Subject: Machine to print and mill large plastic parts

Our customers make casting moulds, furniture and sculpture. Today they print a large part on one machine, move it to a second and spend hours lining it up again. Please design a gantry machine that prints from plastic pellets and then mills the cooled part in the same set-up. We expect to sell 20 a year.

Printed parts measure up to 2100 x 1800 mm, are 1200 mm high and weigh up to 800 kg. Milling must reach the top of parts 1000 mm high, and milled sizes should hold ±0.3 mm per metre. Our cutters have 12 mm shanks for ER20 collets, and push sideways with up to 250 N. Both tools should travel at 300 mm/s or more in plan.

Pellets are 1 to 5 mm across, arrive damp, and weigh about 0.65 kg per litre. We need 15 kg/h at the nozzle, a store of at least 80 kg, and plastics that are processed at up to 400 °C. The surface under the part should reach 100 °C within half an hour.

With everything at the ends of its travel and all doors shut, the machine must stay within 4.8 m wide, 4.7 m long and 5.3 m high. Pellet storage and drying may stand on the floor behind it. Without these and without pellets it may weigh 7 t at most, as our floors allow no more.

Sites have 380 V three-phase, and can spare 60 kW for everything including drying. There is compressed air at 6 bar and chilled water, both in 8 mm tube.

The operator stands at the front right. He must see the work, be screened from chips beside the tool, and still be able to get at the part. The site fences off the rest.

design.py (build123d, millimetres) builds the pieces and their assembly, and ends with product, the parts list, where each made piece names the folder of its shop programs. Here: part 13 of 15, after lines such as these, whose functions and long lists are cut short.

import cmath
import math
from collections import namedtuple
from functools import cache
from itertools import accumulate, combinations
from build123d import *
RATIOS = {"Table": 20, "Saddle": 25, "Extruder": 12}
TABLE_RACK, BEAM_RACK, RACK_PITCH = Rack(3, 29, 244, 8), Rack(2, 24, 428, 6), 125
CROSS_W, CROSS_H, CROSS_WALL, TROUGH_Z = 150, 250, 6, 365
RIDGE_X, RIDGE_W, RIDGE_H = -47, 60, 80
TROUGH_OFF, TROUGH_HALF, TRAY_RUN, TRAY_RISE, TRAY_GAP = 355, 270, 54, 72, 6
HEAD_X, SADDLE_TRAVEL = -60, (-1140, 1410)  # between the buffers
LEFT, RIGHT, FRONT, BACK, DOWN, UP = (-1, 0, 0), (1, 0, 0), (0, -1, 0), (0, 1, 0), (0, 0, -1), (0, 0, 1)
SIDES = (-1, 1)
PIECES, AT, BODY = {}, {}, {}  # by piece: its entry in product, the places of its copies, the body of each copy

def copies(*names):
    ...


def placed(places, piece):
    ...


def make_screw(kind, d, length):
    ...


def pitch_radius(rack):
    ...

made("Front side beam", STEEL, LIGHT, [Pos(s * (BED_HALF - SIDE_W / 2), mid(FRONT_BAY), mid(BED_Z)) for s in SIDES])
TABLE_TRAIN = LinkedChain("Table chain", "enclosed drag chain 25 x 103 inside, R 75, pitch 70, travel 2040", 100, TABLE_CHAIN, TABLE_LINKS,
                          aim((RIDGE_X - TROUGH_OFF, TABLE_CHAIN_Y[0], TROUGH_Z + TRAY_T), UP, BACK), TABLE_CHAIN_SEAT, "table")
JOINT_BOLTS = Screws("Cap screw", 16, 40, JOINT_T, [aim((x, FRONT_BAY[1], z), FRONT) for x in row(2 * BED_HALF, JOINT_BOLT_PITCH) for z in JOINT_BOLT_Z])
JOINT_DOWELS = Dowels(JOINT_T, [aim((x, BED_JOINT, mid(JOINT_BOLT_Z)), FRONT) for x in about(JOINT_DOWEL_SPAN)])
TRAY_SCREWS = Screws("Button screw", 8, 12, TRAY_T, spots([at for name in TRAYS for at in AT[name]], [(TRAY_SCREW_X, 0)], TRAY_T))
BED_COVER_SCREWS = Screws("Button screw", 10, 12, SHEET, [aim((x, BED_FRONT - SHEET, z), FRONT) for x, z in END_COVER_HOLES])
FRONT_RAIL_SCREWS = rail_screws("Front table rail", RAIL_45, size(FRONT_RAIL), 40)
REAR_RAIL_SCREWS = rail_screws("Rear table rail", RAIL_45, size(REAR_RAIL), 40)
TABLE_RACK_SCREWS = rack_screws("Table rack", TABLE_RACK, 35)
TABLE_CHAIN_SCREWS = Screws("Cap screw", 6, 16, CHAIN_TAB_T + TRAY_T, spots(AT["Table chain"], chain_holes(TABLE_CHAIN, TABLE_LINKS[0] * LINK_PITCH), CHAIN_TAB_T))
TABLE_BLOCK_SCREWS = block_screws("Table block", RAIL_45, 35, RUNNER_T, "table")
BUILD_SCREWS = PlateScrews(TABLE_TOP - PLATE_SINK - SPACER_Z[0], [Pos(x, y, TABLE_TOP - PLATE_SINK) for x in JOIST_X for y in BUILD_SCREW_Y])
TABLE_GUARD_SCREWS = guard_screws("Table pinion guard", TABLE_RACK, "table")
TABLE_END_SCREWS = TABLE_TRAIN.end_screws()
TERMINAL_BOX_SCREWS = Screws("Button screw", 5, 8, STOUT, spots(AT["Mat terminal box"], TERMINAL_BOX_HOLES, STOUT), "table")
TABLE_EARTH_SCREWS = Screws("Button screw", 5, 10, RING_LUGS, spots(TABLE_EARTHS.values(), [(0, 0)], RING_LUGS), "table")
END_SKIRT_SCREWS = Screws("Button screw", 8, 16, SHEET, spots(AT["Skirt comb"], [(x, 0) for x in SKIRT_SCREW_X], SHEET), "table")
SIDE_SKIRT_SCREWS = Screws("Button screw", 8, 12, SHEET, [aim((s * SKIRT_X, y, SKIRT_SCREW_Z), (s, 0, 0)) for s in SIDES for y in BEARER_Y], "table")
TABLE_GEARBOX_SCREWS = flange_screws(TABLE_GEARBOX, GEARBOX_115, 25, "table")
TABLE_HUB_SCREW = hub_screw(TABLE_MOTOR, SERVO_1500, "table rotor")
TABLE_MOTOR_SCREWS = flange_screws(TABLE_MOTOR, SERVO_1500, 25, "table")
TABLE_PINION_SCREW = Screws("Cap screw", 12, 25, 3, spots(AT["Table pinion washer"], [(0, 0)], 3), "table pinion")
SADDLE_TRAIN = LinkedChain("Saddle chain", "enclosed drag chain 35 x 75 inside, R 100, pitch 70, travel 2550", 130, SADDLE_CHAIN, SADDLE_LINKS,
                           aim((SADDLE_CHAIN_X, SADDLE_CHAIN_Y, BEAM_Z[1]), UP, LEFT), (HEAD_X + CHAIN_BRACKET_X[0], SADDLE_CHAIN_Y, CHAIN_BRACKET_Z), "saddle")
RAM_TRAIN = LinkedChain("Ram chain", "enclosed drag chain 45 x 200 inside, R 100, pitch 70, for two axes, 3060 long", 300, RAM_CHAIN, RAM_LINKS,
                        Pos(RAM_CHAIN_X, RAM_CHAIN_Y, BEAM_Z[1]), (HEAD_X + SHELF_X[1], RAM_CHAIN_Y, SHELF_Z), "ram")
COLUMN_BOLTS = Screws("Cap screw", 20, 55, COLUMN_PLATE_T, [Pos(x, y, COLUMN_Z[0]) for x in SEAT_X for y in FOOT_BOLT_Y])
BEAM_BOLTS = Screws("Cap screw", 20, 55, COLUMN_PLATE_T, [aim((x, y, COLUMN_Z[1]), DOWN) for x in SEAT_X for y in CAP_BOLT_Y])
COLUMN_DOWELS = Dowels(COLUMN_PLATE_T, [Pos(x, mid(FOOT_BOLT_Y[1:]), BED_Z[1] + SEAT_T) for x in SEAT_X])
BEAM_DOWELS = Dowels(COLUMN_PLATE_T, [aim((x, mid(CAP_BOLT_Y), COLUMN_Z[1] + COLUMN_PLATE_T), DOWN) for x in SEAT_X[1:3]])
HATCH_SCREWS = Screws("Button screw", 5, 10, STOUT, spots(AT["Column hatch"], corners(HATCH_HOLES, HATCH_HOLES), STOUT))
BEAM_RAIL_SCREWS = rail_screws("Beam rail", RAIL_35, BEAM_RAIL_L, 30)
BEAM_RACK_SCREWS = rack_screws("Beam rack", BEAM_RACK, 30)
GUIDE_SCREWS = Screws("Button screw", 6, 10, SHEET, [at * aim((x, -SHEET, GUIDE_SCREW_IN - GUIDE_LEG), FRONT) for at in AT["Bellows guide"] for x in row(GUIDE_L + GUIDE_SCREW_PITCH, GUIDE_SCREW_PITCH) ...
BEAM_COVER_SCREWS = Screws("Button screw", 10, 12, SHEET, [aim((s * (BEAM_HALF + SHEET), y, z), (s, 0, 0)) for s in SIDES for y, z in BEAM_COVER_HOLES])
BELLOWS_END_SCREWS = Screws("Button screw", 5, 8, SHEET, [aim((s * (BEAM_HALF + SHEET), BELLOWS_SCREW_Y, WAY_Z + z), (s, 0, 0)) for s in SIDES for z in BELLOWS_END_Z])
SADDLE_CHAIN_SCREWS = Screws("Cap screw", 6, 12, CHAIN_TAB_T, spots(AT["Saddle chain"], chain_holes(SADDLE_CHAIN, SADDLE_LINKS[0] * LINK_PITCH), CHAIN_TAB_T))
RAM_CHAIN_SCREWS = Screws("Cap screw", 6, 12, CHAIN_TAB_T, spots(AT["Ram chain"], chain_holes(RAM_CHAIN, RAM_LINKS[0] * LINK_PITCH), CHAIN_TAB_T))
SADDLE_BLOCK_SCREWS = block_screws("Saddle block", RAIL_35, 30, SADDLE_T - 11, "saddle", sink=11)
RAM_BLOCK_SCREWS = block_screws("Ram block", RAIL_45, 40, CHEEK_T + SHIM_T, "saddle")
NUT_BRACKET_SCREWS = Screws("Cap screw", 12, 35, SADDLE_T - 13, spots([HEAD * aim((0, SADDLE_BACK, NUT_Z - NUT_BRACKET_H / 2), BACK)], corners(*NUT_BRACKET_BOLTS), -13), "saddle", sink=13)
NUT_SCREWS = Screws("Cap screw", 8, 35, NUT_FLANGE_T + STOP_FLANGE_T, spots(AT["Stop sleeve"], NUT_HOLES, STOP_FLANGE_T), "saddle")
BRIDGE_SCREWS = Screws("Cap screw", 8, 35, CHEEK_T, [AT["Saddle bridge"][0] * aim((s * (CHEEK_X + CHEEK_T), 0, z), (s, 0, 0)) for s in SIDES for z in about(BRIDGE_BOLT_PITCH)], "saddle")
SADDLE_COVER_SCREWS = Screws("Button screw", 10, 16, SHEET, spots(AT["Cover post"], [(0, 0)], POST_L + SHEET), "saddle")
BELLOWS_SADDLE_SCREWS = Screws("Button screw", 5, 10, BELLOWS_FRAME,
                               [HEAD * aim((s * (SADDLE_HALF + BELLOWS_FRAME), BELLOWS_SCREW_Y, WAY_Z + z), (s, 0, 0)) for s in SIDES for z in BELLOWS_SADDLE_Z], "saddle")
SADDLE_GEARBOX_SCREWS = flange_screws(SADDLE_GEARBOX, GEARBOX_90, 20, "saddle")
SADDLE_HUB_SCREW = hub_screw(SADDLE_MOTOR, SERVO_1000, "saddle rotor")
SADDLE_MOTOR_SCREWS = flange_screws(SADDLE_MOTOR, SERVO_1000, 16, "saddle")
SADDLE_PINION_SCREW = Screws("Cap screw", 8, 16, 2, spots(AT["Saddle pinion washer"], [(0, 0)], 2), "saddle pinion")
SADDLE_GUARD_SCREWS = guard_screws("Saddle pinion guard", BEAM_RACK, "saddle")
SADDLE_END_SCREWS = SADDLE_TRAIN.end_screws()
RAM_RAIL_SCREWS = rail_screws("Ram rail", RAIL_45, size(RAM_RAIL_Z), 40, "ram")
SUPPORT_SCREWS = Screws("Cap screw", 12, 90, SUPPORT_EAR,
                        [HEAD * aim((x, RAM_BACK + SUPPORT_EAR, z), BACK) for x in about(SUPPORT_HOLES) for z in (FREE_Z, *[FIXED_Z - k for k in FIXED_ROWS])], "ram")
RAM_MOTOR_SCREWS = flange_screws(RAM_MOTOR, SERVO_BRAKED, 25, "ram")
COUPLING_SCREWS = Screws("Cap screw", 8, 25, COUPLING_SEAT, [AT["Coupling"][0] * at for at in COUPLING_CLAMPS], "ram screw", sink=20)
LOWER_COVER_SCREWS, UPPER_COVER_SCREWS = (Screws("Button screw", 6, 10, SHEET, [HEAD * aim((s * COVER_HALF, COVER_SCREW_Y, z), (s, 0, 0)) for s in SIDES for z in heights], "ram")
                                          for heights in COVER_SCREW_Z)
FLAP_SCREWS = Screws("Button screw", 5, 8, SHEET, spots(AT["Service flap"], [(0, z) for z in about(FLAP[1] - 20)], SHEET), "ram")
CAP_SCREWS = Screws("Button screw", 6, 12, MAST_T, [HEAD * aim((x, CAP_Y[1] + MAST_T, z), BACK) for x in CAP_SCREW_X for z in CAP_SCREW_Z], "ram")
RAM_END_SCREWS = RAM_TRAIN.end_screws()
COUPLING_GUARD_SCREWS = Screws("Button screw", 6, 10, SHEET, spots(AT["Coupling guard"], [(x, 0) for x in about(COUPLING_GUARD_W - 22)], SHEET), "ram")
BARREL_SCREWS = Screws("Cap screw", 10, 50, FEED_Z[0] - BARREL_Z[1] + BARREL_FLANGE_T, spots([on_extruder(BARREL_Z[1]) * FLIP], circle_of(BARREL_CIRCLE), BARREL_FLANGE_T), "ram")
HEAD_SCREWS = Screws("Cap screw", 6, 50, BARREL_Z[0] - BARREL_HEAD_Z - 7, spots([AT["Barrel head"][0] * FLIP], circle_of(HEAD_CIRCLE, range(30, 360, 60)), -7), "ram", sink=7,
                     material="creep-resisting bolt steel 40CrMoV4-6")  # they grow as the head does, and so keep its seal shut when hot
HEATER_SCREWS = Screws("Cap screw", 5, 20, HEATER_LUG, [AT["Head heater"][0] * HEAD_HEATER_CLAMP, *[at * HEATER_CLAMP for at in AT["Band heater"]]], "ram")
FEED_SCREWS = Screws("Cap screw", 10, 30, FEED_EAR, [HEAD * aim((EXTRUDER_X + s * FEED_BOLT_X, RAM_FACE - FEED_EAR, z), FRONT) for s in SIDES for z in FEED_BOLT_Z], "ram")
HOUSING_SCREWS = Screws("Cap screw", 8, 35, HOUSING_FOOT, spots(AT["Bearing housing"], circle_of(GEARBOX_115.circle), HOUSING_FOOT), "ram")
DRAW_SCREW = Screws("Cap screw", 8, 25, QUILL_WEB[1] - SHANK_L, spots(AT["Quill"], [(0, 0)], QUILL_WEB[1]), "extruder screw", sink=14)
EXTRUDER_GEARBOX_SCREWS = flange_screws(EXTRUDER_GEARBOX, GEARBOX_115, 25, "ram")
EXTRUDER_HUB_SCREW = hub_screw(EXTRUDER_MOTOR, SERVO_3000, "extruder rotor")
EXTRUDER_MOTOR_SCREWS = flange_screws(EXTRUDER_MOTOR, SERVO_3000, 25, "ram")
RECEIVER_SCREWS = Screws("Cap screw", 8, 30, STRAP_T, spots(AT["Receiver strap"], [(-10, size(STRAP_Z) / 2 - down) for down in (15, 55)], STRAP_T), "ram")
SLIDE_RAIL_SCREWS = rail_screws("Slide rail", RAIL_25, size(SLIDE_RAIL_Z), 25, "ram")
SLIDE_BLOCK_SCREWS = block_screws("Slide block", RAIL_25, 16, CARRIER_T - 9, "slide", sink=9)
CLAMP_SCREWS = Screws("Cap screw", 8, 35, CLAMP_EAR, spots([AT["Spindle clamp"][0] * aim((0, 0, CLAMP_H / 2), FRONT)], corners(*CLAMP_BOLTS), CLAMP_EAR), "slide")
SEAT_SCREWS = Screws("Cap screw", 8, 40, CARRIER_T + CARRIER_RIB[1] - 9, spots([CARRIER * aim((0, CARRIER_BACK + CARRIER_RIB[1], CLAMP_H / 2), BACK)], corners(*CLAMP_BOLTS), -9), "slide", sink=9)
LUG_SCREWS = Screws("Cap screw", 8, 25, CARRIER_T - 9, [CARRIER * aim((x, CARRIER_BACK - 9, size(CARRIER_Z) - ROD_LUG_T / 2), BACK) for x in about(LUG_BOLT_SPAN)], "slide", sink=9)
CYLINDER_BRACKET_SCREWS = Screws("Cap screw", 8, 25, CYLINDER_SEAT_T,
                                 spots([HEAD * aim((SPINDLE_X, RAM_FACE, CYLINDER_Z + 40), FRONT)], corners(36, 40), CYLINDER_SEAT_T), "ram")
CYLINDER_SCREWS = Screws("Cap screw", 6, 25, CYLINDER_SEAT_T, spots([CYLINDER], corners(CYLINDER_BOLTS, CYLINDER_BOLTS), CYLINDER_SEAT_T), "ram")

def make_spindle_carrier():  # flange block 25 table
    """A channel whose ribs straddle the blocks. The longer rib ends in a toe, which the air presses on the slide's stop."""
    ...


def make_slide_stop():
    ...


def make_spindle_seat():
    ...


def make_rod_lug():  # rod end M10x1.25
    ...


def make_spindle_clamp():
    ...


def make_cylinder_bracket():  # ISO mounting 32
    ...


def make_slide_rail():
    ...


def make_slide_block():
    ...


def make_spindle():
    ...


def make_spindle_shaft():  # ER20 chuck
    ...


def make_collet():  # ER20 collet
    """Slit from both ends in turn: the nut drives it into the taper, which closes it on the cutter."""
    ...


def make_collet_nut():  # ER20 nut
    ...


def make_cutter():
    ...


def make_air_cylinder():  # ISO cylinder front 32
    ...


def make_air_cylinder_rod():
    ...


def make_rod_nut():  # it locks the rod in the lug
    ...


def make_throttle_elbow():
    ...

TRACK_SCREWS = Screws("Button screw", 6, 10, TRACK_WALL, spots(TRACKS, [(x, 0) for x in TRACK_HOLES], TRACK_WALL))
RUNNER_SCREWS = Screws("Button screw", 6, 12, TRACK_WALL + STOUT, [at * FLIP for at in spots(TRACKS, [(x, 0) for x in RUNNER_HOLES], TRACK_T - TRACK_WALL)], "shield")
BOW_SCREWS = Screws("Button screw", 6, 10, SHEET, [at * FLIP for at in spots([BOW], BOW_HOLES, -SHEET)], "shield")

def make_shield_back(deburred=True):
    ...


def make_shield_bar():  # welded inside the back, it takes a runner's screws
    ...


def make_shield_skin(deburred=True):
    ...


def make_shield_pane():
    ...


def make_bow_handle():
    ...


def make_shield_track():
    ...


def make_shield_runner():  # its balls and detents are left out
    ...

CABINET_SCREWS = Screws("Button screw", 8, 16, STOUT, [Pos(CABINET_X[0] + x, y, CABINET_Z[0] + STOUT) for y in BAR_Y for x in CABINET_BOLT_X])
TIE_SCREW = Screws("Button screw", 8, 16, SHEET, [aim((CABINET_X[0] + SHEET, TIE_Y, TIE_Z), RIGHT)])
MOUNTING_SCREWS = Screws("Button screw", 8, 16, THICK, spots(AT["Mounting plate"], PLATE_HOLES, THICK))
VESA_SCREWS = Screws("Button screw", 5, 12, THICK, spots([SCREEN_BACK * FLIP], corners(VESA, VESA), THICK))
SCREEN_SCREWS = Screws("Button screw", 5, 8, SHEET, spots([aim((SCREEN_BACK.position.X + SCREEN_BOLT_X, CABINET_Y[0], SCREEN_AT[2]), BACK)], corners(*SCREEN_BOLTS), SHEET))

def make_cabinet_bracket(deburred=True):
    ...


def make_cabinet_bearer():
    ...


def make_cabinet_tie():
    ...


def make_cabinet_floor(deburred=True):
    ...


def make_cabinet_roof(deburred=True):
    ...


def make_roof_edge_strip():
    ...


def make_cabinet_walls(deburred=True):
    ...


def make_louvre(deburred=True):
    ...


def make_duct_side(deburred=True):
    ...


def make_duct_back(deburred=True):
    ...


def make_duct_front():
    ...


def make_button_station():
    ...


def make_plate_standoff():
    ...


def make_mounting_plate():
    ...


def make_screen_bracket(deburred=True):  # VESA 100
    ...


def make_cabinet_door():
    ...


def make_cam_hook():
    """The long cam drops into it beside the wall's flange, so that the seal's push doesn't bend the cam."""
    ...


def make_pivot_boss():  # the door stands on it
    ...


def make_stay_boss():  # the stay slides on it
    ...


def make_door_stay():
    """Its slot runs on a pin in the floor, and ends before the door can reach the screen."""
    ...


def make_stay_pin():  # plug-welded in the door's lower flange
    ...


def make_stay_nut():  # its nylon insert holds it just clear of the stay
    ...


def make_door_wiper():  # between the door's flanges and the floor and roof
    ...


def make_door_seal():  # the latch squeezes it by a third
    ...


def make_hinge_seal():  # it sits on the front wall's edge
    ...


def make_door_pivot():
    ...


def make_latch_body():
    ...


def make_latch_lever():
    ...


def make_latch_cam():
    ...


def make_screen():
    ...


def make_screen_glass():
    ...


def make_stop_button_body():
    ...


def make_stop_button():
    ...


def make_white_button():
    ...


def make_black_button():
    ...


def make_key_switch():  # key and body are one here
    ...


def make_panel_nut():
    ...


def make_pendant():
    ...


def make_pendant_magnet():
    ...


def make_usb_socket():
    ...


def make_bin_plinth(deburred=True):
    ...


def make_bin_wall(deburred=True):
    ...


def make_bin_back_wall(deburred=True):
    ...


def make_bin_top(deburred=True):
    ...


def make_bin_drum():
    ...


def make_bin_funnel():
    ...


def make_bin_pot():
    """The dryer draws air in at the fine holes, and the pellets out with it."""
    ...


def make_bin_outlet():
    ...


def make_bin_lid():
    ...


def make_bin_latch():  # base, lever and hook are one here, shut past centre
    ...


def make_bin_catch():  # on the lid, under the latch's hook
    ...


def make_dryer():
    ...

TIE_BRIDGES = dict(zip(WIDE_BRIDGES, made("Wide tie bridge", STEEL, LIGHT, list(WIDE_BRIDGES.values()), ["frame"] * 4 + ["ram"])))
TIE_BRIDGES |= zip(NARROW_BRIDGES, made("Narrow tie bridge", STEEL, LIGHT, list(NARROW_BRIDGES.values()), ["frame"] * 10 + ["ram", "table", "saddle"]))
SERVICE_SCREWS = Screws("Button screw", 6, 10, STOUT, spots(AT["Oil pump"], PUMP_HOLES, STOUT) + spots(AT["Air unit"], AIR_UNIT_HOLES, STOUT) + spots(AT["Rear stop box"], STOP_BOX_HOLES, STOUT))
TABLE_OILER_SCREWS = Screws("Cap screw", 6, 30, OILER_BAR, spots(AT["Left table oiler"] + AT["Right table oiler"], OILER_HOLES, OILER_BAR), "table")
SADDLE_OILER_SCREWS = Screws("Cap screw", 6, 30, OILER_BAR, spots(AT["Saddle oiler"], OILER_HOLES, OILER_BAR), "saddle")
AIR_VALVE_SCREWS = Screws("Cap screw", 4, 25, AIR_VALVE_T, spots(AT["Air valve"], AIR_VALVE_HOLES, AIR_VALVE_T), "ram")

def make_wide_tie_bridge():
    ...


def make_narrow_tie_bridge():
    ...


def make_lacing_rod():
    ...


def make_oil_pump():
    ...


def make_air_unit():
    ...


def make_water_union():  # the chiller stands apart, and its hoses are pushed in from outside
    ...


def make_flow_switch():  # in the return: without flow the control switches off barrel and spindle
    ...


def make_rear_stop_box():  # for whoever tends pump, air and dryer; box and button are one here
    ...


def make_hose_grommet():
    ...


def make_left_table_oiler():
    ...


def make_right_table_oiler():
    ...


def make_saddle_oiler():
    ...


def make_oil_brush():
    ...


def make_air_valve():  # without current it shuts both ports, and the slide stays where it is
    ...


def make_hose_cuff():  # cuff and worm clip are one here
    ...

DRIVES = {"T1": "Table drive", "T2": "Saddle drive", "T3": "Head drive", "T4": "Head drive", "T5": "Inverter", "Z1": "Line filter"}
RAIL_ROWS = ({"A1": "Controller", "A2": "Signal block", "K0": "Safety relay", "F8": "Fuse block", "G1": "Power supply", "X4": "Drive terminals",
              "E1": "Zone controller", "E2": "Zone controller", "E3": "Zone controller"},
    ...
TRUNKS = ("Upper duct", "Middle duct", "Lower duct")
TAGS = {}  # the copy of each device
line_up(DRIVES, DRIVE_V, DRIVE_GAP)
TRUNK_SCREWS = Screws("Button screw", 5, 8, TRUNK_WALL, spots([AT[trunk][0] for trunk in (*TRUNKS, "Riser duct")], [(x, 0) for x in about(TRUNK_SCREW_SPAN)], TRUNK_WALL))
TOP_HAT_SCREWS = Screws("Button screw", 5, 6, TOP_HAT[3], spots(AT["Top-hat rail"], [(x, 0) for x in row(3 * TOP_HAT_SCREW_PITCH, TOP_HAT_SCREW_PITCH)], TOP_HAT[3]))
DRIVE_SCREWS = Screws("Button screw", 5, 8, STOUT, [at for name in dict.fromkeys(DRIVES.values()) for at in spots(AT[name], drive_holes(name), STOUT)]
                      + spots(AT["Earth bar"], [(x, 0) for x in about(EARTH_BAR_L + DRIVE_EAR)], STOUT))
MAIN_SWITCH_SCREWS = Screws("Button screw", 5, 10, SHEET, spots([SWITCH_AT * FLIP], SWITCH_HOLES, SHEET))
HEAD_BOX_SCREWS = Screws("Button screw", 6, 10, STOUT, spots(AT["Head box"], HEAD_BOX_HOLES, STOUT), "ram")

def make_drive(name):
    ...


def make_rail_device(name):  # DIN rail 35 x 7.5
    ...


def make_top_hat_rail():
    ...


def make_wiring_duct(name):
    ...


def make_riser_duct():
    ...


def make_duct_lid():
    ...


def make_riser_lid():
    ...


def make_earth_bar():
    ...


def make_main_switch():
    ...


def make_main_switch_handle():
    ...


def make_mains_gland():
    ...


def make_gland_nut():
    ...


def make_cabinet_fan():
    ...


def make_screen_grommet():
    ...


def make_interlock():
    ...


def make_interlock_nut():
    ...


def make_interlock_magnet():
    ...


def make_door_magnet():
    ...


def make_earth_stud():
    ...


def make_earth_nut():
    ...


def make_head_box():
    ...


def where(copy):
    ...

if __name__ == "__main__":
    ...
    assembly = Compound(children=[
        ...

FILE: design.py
        AT["Spindle carrier"][0] * make_spindle_carrier(),  # Spindle carrier-1
        AT["Spindle seat"][0] * make_spindle_seat(),  # Spindle seat-1
        AT["Spindle clamp"][0] * make_spindle_clamp(),  # Spindle clamp-1
        AT["Rod lug"][0] * make_rod_lug(),  # Rod lug-1
        AT["Cylinder bracket"][0] * make_cylinder_bracket(),  # Cylinder bracket-1
        AT["Slide stop"][0] * make_slide_stop(),  # Slide stop-1
        AT["Slide rail"][0] * make_slide_rail(),  # Slide rail-1
        *placed(AT["Slide block"], make_slide_block()),  # Slide block
        AT["Spindle"][0] * make_spindle(),  # Spindle-1
        AT["Spindle shaft"][0] * make_spindle_shaft(),  # Spindle shaft-1
        AT["Collet"][0] * make_collet(),  # Collet-1
        AT["Collet nut"][0] * make_collet_nut(),  # Collet nut-1
        AT["Cutter"][0] * make_cutter(),  # Cutter-1
        AT["Air cylinder"][0] * make_air_cylinder(),  # Air cylinder-1
        AT["Air cylinder rod"][0] * make_air_cylinder_rod(),  # Air cylinder rod-1
        AT["Rod nut"][0] * make_rod_nut(),  # Rod nut-1
        *placed(AT["Throttle elbow"], make_throttle_elbow()),  # Throttle elbow
        AT["Shield back"][0] * make_shield_back(),  # Shield back-1
        *placed(AT["Shield bar"], make_shield_bar()),  # Shield bar
        AT["Shield skin"][0] * make_shield_skin(),  # Shield skin-1
        AT["Shield pane"][0] * make_shield_pane(),  # Shield pane-1
        AT["Bow handle"][0] * make_bow_handle(),  # Bow handle-1
        *placed(AT["Shield track"], make_shield_track()),  # Shield track
        *placed(AT["Shield runner"], make_shield_runner()),  # Shield runner
        *placed(AT["Cabinet bracket"], make_cabinet_bracket()),  # Cabinet bracket
        *placed(AT["Cabinet bearer"], make_cabinet_bearer()),  # Cabinet bearer
        AT["Cabinet tie"][0] * make_cabinet_tie(),  # Cabinet tie-1
        AT["Cabinet floor"][0] * make_cabinet_floor(),  # Cabinet floor-1
        AT["Cabinet walls"][0] * make_cabinet_walls(),  # Cabinet walls-1
        AT["Cabinet roof"][0] * make_cabinet_roof(),  # Cabinet roof-1
        *placed(AT["Louvre"], make_louvre()),  # Louvre
        *placed(AT["Duct side"], make_duct_side()),  # Duct side
        AT["Duct back"][0] * make_duct_back(),  # Duct back-1
        AT["Duct front"][0] * make_duct_front(),  # Duct front-1
        AT["Button station"][0] * make_button_station(),  # Button station-1
        *placed(AT["Plate standoff"], make_plate_standoff()),  # Plate standoff
        AT["Mounting plate"][0] * make_mounting_plate(),  # Mounting plate-1
        AT["Screen bracket"][0] * make_screen_bracket(),  # Screen bracket-1
        AT["Cabinet door"][0] * make_cabinet_door(),  # Cabinet door-1
        AT["Cam hook"][0] * make_cam_hook(),  # Cam hook-1
        AT["Pivot boss"][0] * make_pivot_boss(),  # Pivot boss-1
        AT["Stay boss"][0] * make_stay_boss(),  # Stay boss-1
        AT["Latch cam"][0] * make_latch_cam(),  # Latch cam-1
        AT["Door stay"][0] * make_door_stay(),  # Door stay-1
        AT["Stay pin"][0] * make_stay_pin(),  # Stay pin-1
        AT["Stay nut"][0] * make_stay_nut(),  # Stay nut-1
        AT["Door seal"][0] * make_door_seal(),  # Door seal-1
        AT["Hinge seal"][0] * make_hinge_seal(),  # Hinge seal-1
        *placed(AT["Door wiper"], make_door_wiper()),  # Door wiper
        *placed(AT["Door pivot"], make_door_pivot()),  # Door pivot
        AT["Latch body"][0] * make_latch_body(),  # Latch body-1
        AT["Latch lever"][0] * make_latch_lever(),  # Latch lever-1
        AT["Screen"][0] * make_screen(),  # Screen-1
        AT["Screen glass"][0] * make_screen_glass(),  # Screen glass-1
        AT["Stop button body"][0] * make_stop_button_body(),  # Stop button body-1
        AT["Stop button"][0] * make_stop_button(),  # Stop button-1
        *placed(AT["White button"], make_white_button()),  # White button
        *placed(AT["Black button"], make_black_button()),  # Black button
        AT["Key switch"][0] * make_key_switch(),  # Key switch-1
        AT["USB socket"][0] * make_usb_socket(),  # USB socket-1
        *placed(AT["Panel nut"], make_panel_nut()),  # Panel nut
        AT["Roof edge strip"][0] * make_roof_edge_strip(),  # Roof edge strip-1
        AT["Pendant"][0] * make_pendant(),  # Pendant-1
        AT["Pendant magnet"][0] * make_pendant_magnet(),  # Pendant magnet-1
        AT["Bin plinth"][0] * make_bin_plinth(),  # Bin plinth-1
        AT["Bin wall"][0] * make_bin_wall(),  # Bin wall-1
        AT["Bin back wall"][0] * make_bin_back_wall(),  # Bin back wall-1
        AT["Bin top"][0] * make_bin_top(),  # Bin top-1
        AT["Bin drum"][0] * make_bin_drum(),  # Bin drum-1
        AT["Bin funnel"][0] * make_bin_funnel(),  # Bin funnel-1
        AT["Bin pot"][0] * make_bin_pot(),  # Bin pot-1
        AT["Bin outlet"][0] * make_bin_outlet(),  # Bin outlet-1
        AT["Bin lid"][0] * make_bin_lid(),  # Bin lid-1
        *placed(AT["Bin latch"], make_bin_latch()),  # Bin latch
        *placed(AT["Bin catch"], make_bin_catch()),  # Bin catch
        AT["Dryer"][0] * make_dryer(),  # Dryer-1
        *placed(AT["Wide tie bridge"], make_wide_tie_bridge()),  # Wide tie bridge
        *placed(AT["Narrow tie bridge"], make_narrow_tie_bridge()),  # Narrow tie bridge
        *placed(AT["Lacing rod"], make_lacing_rod()),  # Lacing rod
        AT["Oil pump"][0] * make_oil_pump(),  # Oil pump-1
        AT["Air unit"][0] * make_air_unit(),  # Air unit-1
        AT["Water union"][0] * make_water_union(),  # Water union-1
        AT["Flow switch"][0] * make_flow_switch(),  # Flow switch-1
        AT["Rear stop box"][0] * make_rear_stop_box(),  # Rear stop box-1
        AT["Hose grommet"][0] * make_hose_grommet(),  # Hose grommet-1
        AT["Left table oiler"][0] * make_left_table_oiler(),  # Left table oiler-1
        AT["Right table oiler"][0] * make_right_table_oiler(),  # Right table oiler-1
        AT["Saddle oiler"][0] * make_saddle_oiler(),  # Saddle oiler-1
        *placed(AT["Oil brush"], make_oil_brush()),  # Oil brush
        AT["Air valve"][0] * make_air_valve(),  # Air valve-1
        *placed(AT["Hose cuff"], make_hose_cuff()),  # Hose cuff
        AT["Table drive"][0] * make_drive("Table drive"),  # Table drive-1
        AT["Saddle drive"][0] * make_drive("Saddle drive"),  # Saddle drive-1
        *placed(AT["Head drive"], make_drive("Head drive")),  # Head drive
        AT["Inverter"][0] * make_drive("Inverter"),  # Inverter-1
        AT["Line filter"][0] * make_drive("Line filter"),  # Line filter-1
        AT["Controller"][0] * make_rail_device("Controller"),  # Controller-1
        AT["Signal block"][0] * make_rail_device("Signal block"),  # Signal block-1
        AT["Safety relay"][0] * make_rail_device("Safety relay"),  # Safety relay-1
        AT["Fuse block"][0] * make_rail_device("Fuse block"),  # Fuse block-1
        AT["Power supply"][0] * make_rail_device("Power supply"),  # Power supply-1
        AT["Drive terminals"][0] * make_rail_device("Drive terminals"),  # Drive terminals-1
        *placed(AT["Zone controller"], make_rail_device("Zone controller")),  # Zone controller
        AT["Drive breaker"][0] * make_rail_device("Drive breaker"),  # Drive breaker-1
        *placed(AT["Bed breaker"], make_rail_device("Bed breaker")),  # Bed breaker
        *placed(AT["Heater breaker"], make_rail_device("Heater breaker")),  # Heater breaker
        *placed(AT["Feed block"], make_rail_device("Feed block")),  # Feed block
        *placed(AT["Contactor"], make_rail_device("Contactor")),  # Contactor
        AT["Main breaker"][0] * make_rail_device("Main breaker"),  # Main breaker-1
        AT["Control breaker"][0] * make_rail_device("Control breaker"),  # Control breaker-1
        AT["Dryer terminals"][0] * make_rail_device("Dryer terminals"),  # Dryer terminals-1
        *placed(AT["Top-hat rail"], make_top_hat_rail()),  # Top-hat rail
        AT["Upper duct"][0] * make_wiring_duct("Upper duct"),  # Upper duct-1
        AT["Middle duct"][0] * make_wiring_duct("Middle duct"),  # Middle duct-1
        AT["Lower duct"][0] * make_wiring_duct("Lower duct"),  # Lower duct-1
        AT["Riser duct"][0] * make_riser_duct(),  # Riser duct-1
        *placed(AT["Duct lid"], make_duct_lid()),  # Duct lid
        AT["Riser lid"][0] * make_riser_lid(),  # Riser lid-1
        AT["Earth bar"][0] * make_earth_bar(),  # Earth bar-1
        AT["Main switch"][0] * make_main_switch(),  # Main switch-1
        AT["Main switch handle"][0] * make_main_switch_handle(),  # Main switch handle-1
        AT["Mains gland"][0] * make_mains_gland(),  # Mains gland-1
        AT["Gland nut"][0] * make_gland_nut(),  # Gland nut-1
        AT["Cabinet fan"][0] * make_cabinet_fan(),  # Cabinet fan-1
        AT["Screen grommet"][0] * make_screen_grommet(),  # Screen grommet-1
        *placed(AT["Interlock"], make_interlock()),  # Interlock
        *placed(AT["Interlock nut"], make_interlock_nut()),  # Interlock nut
        AT["Interlock magnet"][0] * make_interlock_magnet(),  # Interlock magnet-1
        AT["Door magnet"][0] * make_door_magnet(),  # Door magnet-1
        *placed(AT["Earth stud"], make_earth_stud()),  # Earth stud
        *placed(AT["Earth nut"], make_earth_nut()),  # Earth nut
        AT["Head box"][0] * make_head_box(),  # Head box-1
        *placed(AT["Cap screw M16x40"], make_screw("Cap screw", 16, 40)),  # Cap screw M16x40
        *placed(AT["Button screw M8x12"], make_screw("Button screw", 8, 12)),  # Button screw M8x12
        *placed(AT["Button screw M10x12"], make_screw("Button screw", 10, 12)),  # Button screw M10x12
        *placed(AT["Cap screw M12x40"], make_screw("Cap screw", 12, 40)),  # Cap screw M12x40
        *placed(AT["Cap screw M8x35"], make_screw("Cap screw", 8, 35)),  # Cap screw M8x35
        *placed(AT["Cap screw M6x16"], make_screw("Cap screw", 6, 16)),  # Cap screw M6x16
        *placed(AT["Cap screw M12x35"], make_screw("Cap screw", 12, 35)),  # Cap screw M12x35
        *placed(AT["Button screw M6x10"], make_screw("Button screw", 6, 10)),  # Button screw M6x10
        *placed(AT["Cap screw M5x16"], make_screw("Cap screw", 5, 16)),  # Cap screw M5x16
        *placed(AT["Button screw M5x8"], make_screw("Button screw", 5, 8)),  # Button screw M5x8
        *placed(AT["Button screw M5x10"], make_screw("Button screw", 5, 10)),  # Button screw M5x10
        *placed(AT["Button screw M8x16"], make_screw("Button screw", 8, 16)),  # Button screw M8x16
        *placed(AT["Cap screw M8x25"], make_screw("Cap screw", 8, 25)),  # Cap screw M8x25
        AT["Cap screw M12x25"][0] * make_screw("Cap screw", 12, 25),  # Cap screw M12x25-1
        *placed(AT["Cap screw M20x55"], make_screw("Cap screw", 20, 55)),  # Cap screw M20x55
        *placed(AT["Cap screw M8x30"], make_screw("Cap screw", 8, 30)),  # Cap screw M8x30
        *placed(AT["Cap screw M6x30"], make_screw("Cap screw", 6, 30)),  # Cap screw M6x30
        *placed(AT["Cap screw M6x12"], make_screw("Cap screw", 6, 12)),  # Cap screw M6x12
        *placed(AT["Cap screw M10x30"], make_screw("Cap screw", 10, 30)),  # Cap screw M10x30
        *placed(AT["Button screw M10x16"], make_screw("Button screw", 10, 16)),  # Button screw M10x16
        *placed(AT["Cap screw M6x20"], make_screw("Cap screw", 6, 20)),  # Cap screw M6x20
        *placed(AT["Cap screw M8x16"], make_screw("Cap screw", 8, 16)),  # Cap screw M8x16
        *placed(AT["Cap screw M12x90"], make_screw("Cap screw", 12, 90)),  # Cap screw M12x90
        *placed(AT["Button screw M6x12"], make_screw("Button screw", 6, 12)),  # Button screw M6x12
        *placed(AT["Cap screw M10x50"], make_screw("Cap screw", 10, 50)),  # Cap screw M10x50
        *placed(AT["Cap screw M6x50"], make_screw("Cap screw", 6, 50)),  # Cap screw M6x50
        *placed(AT["Cap screw M5x20"], make_screw("Cap screw", 5, 20)),  # Cap screw M5x20
        *placed(AT["Cap screw M6x25"], make_screw("Cap screw", 6, 25)),  # Cap screw M6x25
        *placed(AT["Cap screw M8x40"], make_screw("Cap screw", 8, 40)),  # Cap screw M8x40
        *placed(AT["Button screw M5x12"], make_screw("Button screw", 5, 12)),  # Button screw M5x12
        *placed(AT["Cap screw M4x25"], make_screw("Cap screw", 4, 25)),  # Cap screw M4x25
        *placed(AT["Button screw M5x6"], make_screw("Button screw", 5, 6)),  # Button screw M5x6
    ])

    # ------------------------------------------------------------ Weldments: each piece is welded to those of its group that it touches
    SHAPES = dict(zip(copies(*sorted(AT, key=lambda name: "screw M" in name)), assembly.children))

    def named(*items):
        """Copies, from names of pieces or of single copies."""
        return [copy for item in items for copy in (copies(item) if item in AT else [item])]

    @cache
    def room(copy):
        return SHAPES[copy].bounding_box()

    def touching(how, first, *others):
        """Joins each copy of the first to the copies of the others that it lies against."""
        near = lambda a, b: room(a).wrapped.Distance(room(b).wrapped) < 0.3
        return [[a, b, how] for a in named(first) for b in named(*others) if a != b and near(a, b)]

    def put(way, *items, travel=200):
        return [{"put": [copy], "from": list(way), "travel": travel} for copy in named(*items)]

    def together(way, *items, travel=200):
        return [{"put": named(*items), "from": list(way), "travel": travel}]

    def along_axis(*items, travel=100, sign=1):
        """Each comes in along its own z."""
        ways = {}
        for copy in named(*items):
            ways.setdefault(tuple(round(sign * v, 4) + 0 for v in where(copy).z_axis.direction), []).append(copy)
        return [{"put": group, "from": list(way), "travel": travel} for way, group in ways.items()]

    def tighten(*joints, reached=None):
        """reached: the side from which a hand brings screws that have no straight way."""
        steps = [step for screws in joints for step in along_axis(*screws.copies, travel=screws.length + screws.sink + 1)]
        return [{"put": step["put"], "path": [[step["travel"] * v for v in step["from"]], [500 * v for v in reached]]} for step in steps] if reached else steps

    def reach(screws, *moves):
        return [{"put": screws, "path": [list(move) for move in moves]}]

    def behind_flange(screws):
        """Each passes outside the next flange, and is then set in its hole."""
        centre = sum((at.position for at in screws.places), Vector()) / len(screws.places)
        return [{"put": [copy], "path": [list(at.z_axis.direction * (screws.length + 12)), list((at.position - centre) * 0.45), list(at.z_axis.direction * 250)]}
                for copy, at in zip(screws.copies, screws.places)]

    def tilted_in(name, side):
        """A rear tray's inner edge is tucked under the rack seat."""
        hinge = {"at": [RIDGE_X + side * RIDGE_W / 2, 0, TROUGH_Z + TRAY_RISE], "axis": [0, -side, 0], "angle": 25}
        return [{"put": [copy], "turn": hinge, "path": [[side * 35, 0, 0], [0, 0, 200]]} for copy in copies(name)]

    def aside(name, way, travel, *steps):
        """Built on a bench or in a jig, then fitted as one."""
        return [{"group": name, "steps": [{"put": steps[0]["put"]}, *steps[1:]]}, {"put": ["@" + name], "from": list(way), "travel": travel}]

    def clipped(train):
        """A link's cheeks are spread over the pins of the one before."""
        return [{"put": [copy], "in_place": "opened"} for copy in train.copies]

    def bridges(*places):
        return [copy for name, copy in TIE_BRIDGES.items() if name.startswith(places)]

    def pick(name, *numbers):
        return [f"{name}-{n}" for n in numbers]

    WELDS = {
        "Cross tube": ("Front side beam", "Rear side beam", "Front ridge", "Rear ridge"),
        "Bulkhead": ("Front side beam", "Front ridge"),
        "Rear bulkhead": ("Rear side beam", "Rear ridge"),
        "Front joint flange": ("Front side beam", "Front ridge"),
        "Rear joint flange": ("Rear side beam", "Rear ridge"),
        "Front side beam": ("Front rail pad", "Front datum pad", "Foot lug", "Lug rib", "Front toe board left", "Front toe board right"),
        "Rear side beam": ("Rear rail pad", "Rear datum pad", "Bed conduit", "Foot lug", "Lug rib", "Rear toe board left", "Rear toe board right", "Outrigger", "Step"),
        "Table rack seat": ("Rear ridge", "Table stop block", "Sensor post"),
        "Outrigger": ("Base tube", "Hatch tube", "Column seat", "Step"),
        "Base tube": ("Base cap", "Column seat"),
        "Hatch tube": ("Base cap", "Column seat", "Cabinet bracket"),
        "Base cap": ("Foot lug", "Lug rib"),
        "Foot lug": ("Lug rib",),
        "Cabinet bracket": ("Cabinet bearer",),
        "Table bearer": ("Table runner", "Bearer cap", "Table joist", "Skirt comb", "Table drive plate", "Table dog", "Table chain bracket"),
        "Dog strut": ("Table dog",),
        "Jack lug": ("Table drive plate", "Saddle plate"),
        "Table joist": ("Joist pad", "Table drive plate", "Table dog", "Narrow tie bridge"),
        "Column foot": ("Column face", "Column inner side", "Column outer side", "Column gusset"),
        "Column cap": ("Column face", "Column inner side", "Column outer side"),
        "Column face": ("Column inner side", "Column outer side", "Column gusset"),
        "Service face": ("Column foot", "Column cap", "Column inner side", "Column outer side", "Column gusset", "Wide tie bridge"),
        "Gusset back": ("Column gusset",),
        "Cabinet tie": ("Column outer side",),
        "Beam face": ("Beam floor", "Beam roof", "Diaphragm", "Beam rail pad", "Beam rack seat", "Stop block"),
        "Beam floor": ("Diaphragm", "Beam back", "Beam foot"),
        "Beam roof": ("Diaphragm", "Beam back", "Hoist boss", "Wide tie bridge", "Narrow tie bridge"),
        "Narrow tie bridge": ("Diaphragm", "Rear ridge", "Column face", "Cabinet walls"),
        "Saddle plate": ("Saddle cheek", "Saddle rib", "Saddle edge bar", "Saddle dog"),
        "Saddle cheek": ("Saddle rib",),
        "Chain bracket": ("Saddle bridge", "Narrow tie bridge"),
        "Ram tube": ("Ram plate", "Ram rail pad", "Ram top plate", "Ram flag", "Creep flag"),
        "Ram plate": ("Ram top plate", "Slide stop", "Cover lug", "Wide tie bridge", "Narrow tie bridge"),
        "Lacing rod": ("Cover lug", "Table joist"),
        "Flap frame": ("Lower ram cover",),
        "Cap hood": ("Cap cheek left", "Cap cheek right"),
        "Upper ram cover": ("Cover wing right", "Cover wing left"),
        "Chain mast": ("Ram top plate", "Chain arm"),
        "Chain arm": ("Chain shelf",),
        "Feed chute": ("Feed nipple",),
        "Receiver cone": ("Receiver outlet", "Receiver shell"),
        "Receiver shell": ("Receiver lid", "Receiver strap"),
        "Receiver lid": ("Receiver inlet", "Receiver stub"),
        "Shield back": ("Shield skin", "Shield bar"),
        "Pivot boss": ("Cabinet floor",),
        "Stay boss": ("Cabinet floor",),
        "Cam hook": ("Cabinet door",),
        "Stay pin": ("Cabinet door",),
        "Cabinet walls": ("Cabinet floor", "Cabinet roof", "Button station", "Plate standoff"),
        "Cabinet roof": ("Louvre", "Duct side", "Duct back", "Duct front", "Wide tie bridge"),
        "Duct side": ("Duct back", "Duct front"),
        "Bin wall": ("Bin plinth", "Bin top", "Bin back wall", "Bin latch-1"),
        "Bin back wall": ("Bin plinth", "Bin top", "Bin latch-2", "Bin outlet"),
        "Bin drum": ("Bin top", "Bin funnel"),
        "Bin lid": ("Bin catch",),
        "Bin pot": ("Bin funnel", "Bin plinth", "Bin outlet"),
    }

    def column(k, side):
        pair, back = (2 * k - 1, 2 * k), ["Column face-3", *bridges("right")] if side > 0 else ["Service face", *bridges("left")]
        return aside(f"column {k}", UP, 200, *put(UP, f"Column foot-{k}", *back, f"Column face-{k}", f"Column inner side-{k}", f"Column outer side-{k}",
                                                  *pick("Column gusset", *pair), f"Gusset back-{k}", f"Column cap-{k}"),
                     *(put(RIGHT, "Cabinet tie") if side > 0 else []))

    def sensors(*numbers, sign):
        return along_axis(*pick("Limit sensor", *numbers), sign=sign) + along_axis(*pick("Sensor nut", *numbers), sign=sign)

    def gear_drive(name, gearbox_screws, motor_screws, hub_screw, pinion_screw=None, set_screw=None):
        """Motor, gearbox and pinion are put together on the bench."""
        steps = [*along_axis(f"{name} gearbox", f"{name} gearbox shaft", f"{name} gearbox hub"), *along_axis(f"{name} motor", f"{name} motor shaft", sign=-1),
                 *along_axis(*hub_screw.copies), *tighten(motor_screws)]
        if pinion_screw:
            steps += [*along_axis(f"{name} pinion"), *along_axis(f"{name} pinion washer"), *tighten(pinion_screw), *along_axis(set_screw)]
        return aside(f"{name.lower()} drive", -AT[f"{name} motor"][0].z_axis.direction, 100, *steps) + behind_flange(gearbox_screws)

    ORDER = [
        *aside("rear bed", UP, 200,
               *put(UP, "Rear side beam-1", *pick("Cross tube", 3, 4, 5, 6), "Rear side beam-2", "Rear ridge", "Rear joint flange", "Rear bulkhead", "Rear rail pad", "Rear datum pad",
                    "Table rack seat", "Sensor post", "Table stop block", "Outrigger", "Base tube", "Hatch tube", "Base cap", "Column seat", *copies("Foot lug")[4:], *copies("Lug rib")[4:],
                    "Rear toe board left", "Rear toe board right", "Step", "Cabinet bracket", "Cabinet bearer", travel=450),
               *along_axis("Bed conduit", travel=200), *put(DOWN, *bridges("ridge")), *together(DOWN, *copies("Levelling foot")[4:])),
        *aside("front bed", FRONT, 200,
               *put(UP, "Front side beam-1", *pick("Cross tube", 1, 2), "Front side beam-2", "Front ridge", "Front joint flange", "Bulkhead", "Front rail pad", "Front datum pad",
                    *copies("Foot lug")[:4], *copies("Lug rib")[:4], "Front toe board left", "Front toe board right", travel=450),
               *together(DOWN, *copies("Levelling foot")[:4])),
        *tighten(JOINT_BOLTS), *tighten(JOINT_DOWELS, reached=UP), *put(UP, "Front tray left", "Front tray right"),
        *tilted_in("Rear tray left", -1), *tilted_in("Cable tray", -1), *tilted_in("Rear tray right", 1), *tighten(TRAY_SCREWS), *along_axis("Tray edge strip", travel=30), *sensors(1, 2, sign=-1),
        *put(FRONT, "Bed end cover"), *tighten(BED_COVER_SCREWS),
        *put(UP, "Front table rail", "Rear table rail", "Table rack"),
        *tighten(FRONT_RAIL_SCREWS, REAR_RAIL_SCREWS), *tighten(TABLE_RACK_SCREWS, reached=UP), *along_axis("Table buffer"),
        *put(BACK, "Table block", travel=1900),
        *aside("table frame", UP, 300,
               *put(UP, "Table runner-1", "Table bearer"), *put(DOWN, "Table runner-2"), *put(UP, "Table joist", "Joist pad"), *along_axis("Bearer cap", "Skirt comb"),
               *put(DOWN, "Table drive plate", "Jack lug-1", "Table dog", "Dog strut", "Table chain bracket", *bridges("joist")), *put(LEFT, *pick("Lacing rod", 3, 4), travel=2100),
               *gear_drive("Table", TABLE_GEARBOX_SCREWS, TABLE_MOTOR_SCREWS, TABLE_HUB_SCREW, TABLE_PINION_SCREW, "Set screw-1"),
               *put(UP, "Jack screw-1", travel=25), *along_axis("Table pinion guard"), *tighten(TABLE_GUARD_SCREWS), *along_axis("Oil brush-1", travel=30),
               *put(UP, "Left table oiler", "Right table oiler"), *reach(["Mat terminal box-1"], (0, 50, 0), (0, 0, -300)), *tighten(TABLE_OILER_SCREWS, TERMINAL_BOX_SCREWS)),
        *tighten(TABLE_BLOCK_SCREWS), *clipped(TABLE_TRAIN), *tighten(TABLE_CHAIN_SCREWS), *tighten(TABLE_END_SCREWS, reached=FRONT),
        *together(UP, "Plate spacer"), *put(UP, "Inner insulation board", "Outer insulation board"),
        *[step for k in (1, 2) for step in aside(f"heated plate {k}", UP, 100, *put(DOWN, f"Build plate-{k}", *pick("Inner heater mat", 2 * k - 1, 2 * k),
                                                                                    *pick("Outer heater mat", 2 * k - 1, 2 * k)))],
        *tighten(BUILD_SCREWS), *along_axis(TABLE_EARTH_SCREWS.copies[0], travel=11), *reach(TABLE_EARTH_SCREWS.copies[1:], (0, 0, -220), (0, -1300, 0)),
        *put(FRONT, "End skirt-1"), *put(BACK, "End skirt-2"), *put(LEFT, "Side skirt-1"), *put(RIGHT, "Side skirt-2"),
        *tighten(END_SKIRT_SCREWS, SIDE_SKIRT_SCREWS),
        *column(1, -1), *column(2, 1), *tighten(COLUMN_BOLTS, COLUMN_DOWELS),
        *along_axis("Oil pump", "Air unit", "Water union", "Flow switch", "Rear stop box", "Hose grommet"), *tighten(SERVICE_SCREWS),
        *aside("beam", UP, 200,
               *put(BACK, "Beam face", "Beam floor", "Diaphragm", "Beam roof", "Hoist boss", *bridges("ram chain", "saddle chain"), travel=450),
               *reach([*bridges("beam"), "Earth stud-3"], (50, 0, 0), (0, 450, 0)), *put(BACK, "Beam back"), *put(DOWN, "Beam foot"),
               *put(FRONT, "Beam rail pad", "Beam rack seat", "Stop block")),
        *tighten(BEAM_BOLTS), *tighten(BEAM_DOWELS, reached=DOWN), *sensors(3, 4, sign=1), *put(FRONT, "Beam rail", "Beam rack"), *tighten(BEAM_RAIL_SCREWS, BEAM_RACK_SCREWS), *along_axis("Buffer"),
        *put(RIGHT, "Saddle block", travel=2300), *put(FRONT, "Bellows guide"), *tighten(GUIDE_SCREWS),
        *aside("head", FRONT, 300,
               *put(FRONT, "Saddle plate", "Saddle cheek", "Saddle rib", "Saddle edge bar", "Jack lug-2", travel=250), *put(BACK, "Saddle dog"),
               *along_axis("Block shim", sign=-1), *along_axis("Ram block", sign=-1), *tighten(RAM_BLOCK_SCREWS), *put(FRONT, "Saddle oiler"), *tighten(SADDLE_OILER_SCREWS),
               *aside("ram", UP, 1000,
                      *put(BACK, "Ram plate", "Ram tube"), *along_axis("Ram rail pad"), *put(UP, "Ram top plate"),
                      *together(FRONT, "Cover lug", *bridges("ram 1", "ram 2")), *put(FRONT, *pick("Lacing rod", 1, 2)), *together(BACK, "Ram flag", "Creep flag"),
                      *put(FRONT, "Slide stop"), *put(BACK, "Chain mast", "Chain arm", "Chain shelf"), *put(FRONT, "Cap edge strip", travel=50),
                      *along_axis("Ram rail"), *tighten(RAM_RAIL_SCREWS),
                      *aside("lift screw", BACK, 200,
                             *together(UP, "Ball screw", "Ball nut"), *put(DOWN, "Nut bracket", travel=350), *put(UP, "Stop sleeve", travel=1550), *tighten(NUT_SCREWS),
                             *put(DOWN, "Buffer sleeve-1"), *together(DOWN, "Free support", "Free support bearing"),
                             *together(UP, "Fixed support", "Fixed support rings"), *put(UP, "Screw lock nut"), *put(RIGHT, "Coupling key"), *put(UP, "Coupling")),
                      *tighten(SUPPORT_SCREWS), *together(UP, "Ram motor", "Ram motor shaft"), *tighten(RAM_MOTOR_SCREWS, COUPLING_SCREWS),
                      *put(BACK, "Coupling guard"), *tighten(COUPLING_GUARD_SCREWS)),
               *tighten(NUT_BRACKET_SCREWS), *gear_drive("Saddle", SADDLE_GEARBOX_SCREWS, SADDLE_MOTOR_SCREWS, SADDLE_HUB_SCREW, SADDLE_PINION_SCREW, "Set screw-2"),
               *reach(["Jack screw-2"], (0, 0, 25), (-45, 0, 0), (0, -350, 0)), *along_axis("Saddle pinion guard"), *tighten(SADDLE_GUARD_SCREWS), *reach(["Oil brush-2"], (20, 0, 0), (0, 100, 0))),
        *[step for side in SIDES for step in reach([copy for copy in SADDLE_BLOCK_SCREWS.copies if side * (where(copy).position.X - HEAD_X) > 0], (0, -42, 0), (10 * side, 0, 0), (0, -400, 0))],
        *together(FRONT, "Cover post"),
        *aside("bridge", UP, 150, *put(BACK, "Saddle bridge", "Chain bracket"), *put(UP, *bridges("bracket"))), *tighten(BRIDGE_SCREWS), *sensors(5, 6, sign=-1),
        *put(FRONT, "Slide rail", "Cylinder bracket"), *tighten(SLIDE_RAIL_SCREWS, CYLINDER_BRACKET_SCREWS), *put(DOWN, *pick("Slide block", 2, 1), travel=500),
        *together(UP, "Air cylinder", "Air cylinder rod"), *tighten(CYLINDER_SCREWS), *put(DOWN, "Rod nut", travel=40), *along_axis("Throttle elbow"),
        *put(FRONT, "Air valve", "Head box"), *tighten(AIR_VALVE_SCREWS, HEAD_BOX_SCREWS),
        aside("carrier", FRONT, 200, *put(FRONT, "Spindle carrier", "Spindle seat", "Rod lug"), *tighten(SEAT_SCREWS, LUG_SCREWS))[0],
        *reach(["@carrier"], (0, 0, -30), (0, -200, 0)), *tighten(SLIDE_BLOCK_SCREWS),
        *together(FRONT, "Spindle", "Spindle shaft"), *put(FRONT, "Spindle clamp"), *tighten(CLAMP_SCREWS), *together(DOWN, "Collet", "Collet nut"), *put(DOWN, "Cutter"),
        *aside("extruder", FRONT, 300,
               *put(UP, "Feed housing"), *along_axis("Feed chute"), *put(UP, "Feed nipple", "Shaft seal"), *along_axis("Water elbow"),
               *aside("screw drive", UP, 700,
                      *put(UP, "Quill", "Thrust bearing shaft ring"),  # pressed on while the quill stands on its collar
                      *together(UP, "Thrust bearing balls", "Thrust bearing seat ring"), *put(UP, "Bearing housing"),
                      *together(UP, "Quill bearing outer", "Quill bearing inner"), *put(UP, "Quill nut"), *along_axis("Grease nipple"),
                      *aside("keyed screw", DOWN, 100, *put(BACK, "Extruder screw", "Screw key")), *tighten(DRAW_SCREW)),
               *reach(HOUSING_SCREWS.copies[::3], (0, 0, 36), (25, 0, 0), (0, 0, 200)), *reach(HOUSING_SCREWS.copies[1:3], (0, 0, 36), (-100, 0, 0)),
               *put(DOWN, "Heat break", "Barrel", "Barrel head", travel=550), *tighten(BARREL_SCREWS, HEAD_SCREWS),
               *put(DOWN, *copies("Band heater")[::-1], "Head heater", "Nozzle", travel=500), *tighten(HEATER_SCREWS), *along_axis("Thermocouple", "Rupture plug"),
               {"put": ["Barrel jacket-1"], "in_place": "tied"},
               *gear_drive("Extruder", EXTRUDER_GEARBOX_SCREWS, EXTRUDER_MOTOR_SCREWS, EXTRUDER_HUB_SCREW)),
        *together(FRONT, *FEED_SCREWS.copies[:2]), *reach(FEED_SCREWS.copies[2:], (0, -31, 0), (100, 0, 0), (0, -200, 0)), *together(UP, "Feed valve", "Feed valve ball"),
        *aside("receiver", UP, 100, *put(UP, "Receiver outlet", "Receiver cone", "Receiver shell", "Receiver lid", "Receiver inlet", "Receiver stub"), *put(BACK, "Receiver strap"),
               *put(FRONT, "Receiver window"), *put(UP, "Level sensor", "Level sensor nut")),
        *tighten(RECEIVER_SCREWS), *put(UP, "Exhaust filter", "Hose cuff-1"),
        *aside("cap", UP, 300, *put(LEFT, "Cap hood", "Cap cheek left"), *put(RIGHT, "Cap cheek right"), *put(BACK, "Status lamp", travel=50)),
        *tighten(CAP_SCREWS),
        *clipped(SADDLE_TRAIN), *tighten(SADDLE_CHAIN_SCREWS, SADDLE_END_SCREWS, reached=BACK),
        *clipped(RAM_TRAIN), *tighten(RAM_CHAIN_SCREWS, RAM_END_SCREWS, reached=BACK), *put(BACK, "Dryer"),
        *together(RIGHT, "Shield track"), *tighten(TRACK_SCREWS),
        *aside("shield", FRONT, 400,
               *put(RIGHT, "Shield back", "Shield bar", "Shield skin"), *put(LEFT, "Shield pane", "Shield runner"), *put(RIGHT, "Bow handle", "Interlock magnet-1"),
               *tighten(RUNNER_SCREWS, BOW_SCREWS)),
        *aside("cabinet", RIGHT, 600,
               *put(UP, "Cabinet floor", "Pivot boss", "Stay boss", "Cabinet walls"), *together(RIGHT, "Plate standoff"), *put(FRONT, "Button station"), *put(RIGHT, "Earth stud-1"),
               *along_axis("Interlock"), *reach(["Interlock nut-1"], (500, 0, 0)), *reach(["Interlock nut-2"], (-50, 0, 0), (0, 0, 300)),
               *put(UP, *bridges("wall"), "Cabinet roof", "Duct side", "Duct back", "Duct front", "Louvre", travel=700), *put(DOWN, *bridges("duct"), "Roof edge strip")),
        *reach(CABINET_SCREWS.copies[:2], (0, 0, 20), (500, 0, 0)), *reach(CABINET_SCREWS.copies[2:], (0, 0, 20), (0, -50, 0), (500, 0, 0)),
        *tighten(TIE_SCREW),
        *aside("mounting plate", RIGHT, 500,
               *put(RIGHT, "Mounting plate", "Top-hat rail"), *tighten(TOP_HAT_SCREWS), *together(RIGHT, *[TAGS[tag] for tags in RAIL_ROWS for tag in tags], travel=20),
               *together(RIGHT, "Earth bar", *[TAGS[tag] for tag in DRIVES]), *tighten(DRIVE_SCREWS), *together(RIGHT, *TRUNKS, "Riser duct"), *together(RIGHT, *TRUNK_SCREWS.copies)),
        *together(RIGHT, *MOUNTING_SCREWS.copies, travel=500), *together(BACK, "Main switch", "Main switch handle"), *tighten(MAIN_SWITCH_SCREWS),
        *along_axis("Cabinet fan", "Screen grommet", "Mains gland", travel=150), *reach(["Gland nut-1"], (0, 0, 30), (300, 0, 0)),
        *together(FRONT, "Stop button body", "Stop button"), *together(FRONT, "White button", "Black button", "Key switch"), *together(BACK, *copies("Panel nut")[:-2]),
        *aside("pendant", FRONT, 100, *put(BACK, "Pendant", "Pendant magnet")),
        *aside("screen", FRONT, 100, *together(FRONT, "Screen", "Screen glass"), *put(BACK, "Screen bracket"), *tighten(VESA_SCREWS)), *tighten(SCREEN_SCREWS),
        *together(RIGHT, "Duct lid", travel=400), *reach(["Riser lid-1"], (30, 0, 0), (0, 0, 130), (100, 0, 0), (0, -80, 0), (300, 0, 0)),
        *put(RIGHT, "Door seal", "Hinge seal", "Door wiper", travel=50),
        *aside("cabinet door", RIGHT, 200, *put(LEFT, "Cabinet door", "Cam hook", "Earth stud-2", travel=50), *put(UP, "Stay pin", travel=30), *put(RIGHT, "USB socket", "Latch body"),
               *put(LEFT, *copies("Panel nut")[-2:], "Door magnet-1", travel=50), *put(UP, "Latch cam", travel=50), *put(RIGHT, "Latch lever"), *along_axis("Lever screw-2"),
               *put(UP, "Door stay", "Stay nut", travel=30))[:1],
        {"put": ["@cabinet door"], "path": [[0, -28, 0], [180, 0, 0], [0, -100, 0], [320, 0, 0]]},  # the stay passes the gland, and the cam is slid behind the wall's flange
        *along_axis("Door pivot", travel=30), *along_axis("Earth nut", travel=20),
        *aside("lower cover", FRONT, 300, *put(BACK, "Lower ram cover", "Flap frame", "Sight pane", travel=250), *put(FRONT, "Service flap"), *tighten(FLAP_SCREWS)),
        *aside("upper cover", FRONT, 300, *put(LEFT, "Upper ram cover", "Cover wing left"), *put(RIGHT, "Cover wing right")), *tighten(LOWER_COVER_SCREWS, UPPER_COVER_SCREWS),
        *put(FRONT, "Valve lever"), *along_axis("Lever screw-1"), *put(LEFT, "Lever grip", travel=100),
        *along_axis("Column hatch"), *tighten(HATCH_SCREWS),
        *put(LEFT, "Left bellows", "Beam end cover left", travel=1700), *put(RIGHT, "Right bellows", "Beam end cover right", travel=1700),
        *tighten(BELLOWS_SADDLE_SCREWS, reached=FRONT), *tighten(BEAM_COVER_SCREWS, BELLOWS_END_SCREWS),
        *put(FRONT, "Saddle cover left", "Saddle cover right", travel=400), *tighten(SADDLE_COVER_SCREWS),
        *aside("bin", UP, 200,
               *put(DOWN, "Bin drum", "Bin funnel", "Bin pot"), *put(UP, "Bin top"), *put(DOWN, "Bin wall", "Bin back wall", "Bin plinth", travel=1000),
               *put(LEFT, "Bin outlet", "Hose cuff-2", travel=350), *put(UP, "Bin lid"), *along_axis("Bin catch"), *along_axis("Bin latch")),
    ]

    def joint(name, kind, on, moves, place, axis=None, **more):
        return {"name": name, "type": kind, "on": on, "moves": moves, "at": list(place.position), "axis": list(axis or place.z_axis.direction), **more}

    def stops(name, ends, *pairs):
        return [{"joint": name, "at": end, "between": list(pair)} for end, pair in zip(ends, pairs * 2)]

    def geared(name, axis, rack, sign):
        return [{"follows": f"{name.lower()} pinion", "drive": axis, "ratio": sign * math.degrees(1 / pitch_radius(rack)),
                 "between": [f"{name} pinion-1", "Table rack-1" if rack is TABLE_RACK else "Beam rack-1"], "unit": True},
                {"follows": f"{name.lower()} motor", "drive": f"{name.lower()} pinion", "ratio": RATIOS[name],
                 "between": [f"{name} gearbox hub-1", f"{name} gearbox shaft-1"], "unit": True}]

    def with_chains(*steps, stride=40):
        axes = ("x axis", "y axis", "z axis")
        show, pose = [], dict.fromkeys(axes, 0)
        for step in steps:
            start, goal = dict.fromkeys(step["move"], 0) | pose, pose | step["move"]
            count = math.ceil(max(abs(goal[axis] - start[axis]) for axis in axes) / stride)
            for k in range(1, count + 1):
                now = {name: start[name] + (goal[name] - start[name]) * k / count for name in goal}
                table, saddle, ram = map(now.get, axes)
                links = TABLE_TRAIN.rolled((0, table, 0)) | SADDLE_TRAIN.rolled((saddle, 0, 0)) | RAM_TRAIN.rolled((saddle, 0, ram))
                show.append({"move": {name: now[name] for name in step["move"]} | links, "seconds": step["seconds"] / count, "steady": True})
            show, pose = show + [step] * (count == 0), goal
        return show

    BODIES = {"frame": []}
    for name in AT:
        for copy, body in zip(copies(name), BODY[name]):
            BODIES.setdefault(body, []).append(copy)

    product = {
        "name": "Hybrid pellet printer and router with fixed gantry",
        "yearly": 20,
        "pieces": PIECES,
        "bodies": BODIES,
        "joins": [
            *[join for first, others in WELDS.items() for join in touching("weld", first, *others)],  # MAG fillets; TIG on sheet and stainless
            *touching("glue", "Build plate", "Inner heater mat", "Outer heater mat"),  # silicone adhesive
            ["Buffer sleeve-1", "Free support-1", "glue"],
            *touching("clamp", "Band heater", "Barrel"), ["Head heater-1", "Barrel head-1", "clamp"],
            *touching("glue", "Pendant magnet", "Pendant"), *touching("magnet", "Pendant magnet", "Cabinet walls"),
            *touching("rests", "Inner insulation board", "Table joist"), *touching("rests", "Outer insulation board", "Table joist"),
            *touching("press", "Door pivot", "Cabinet floor", "Cabinet roof"),  # the ridges beside their grooves bite; drawn plain
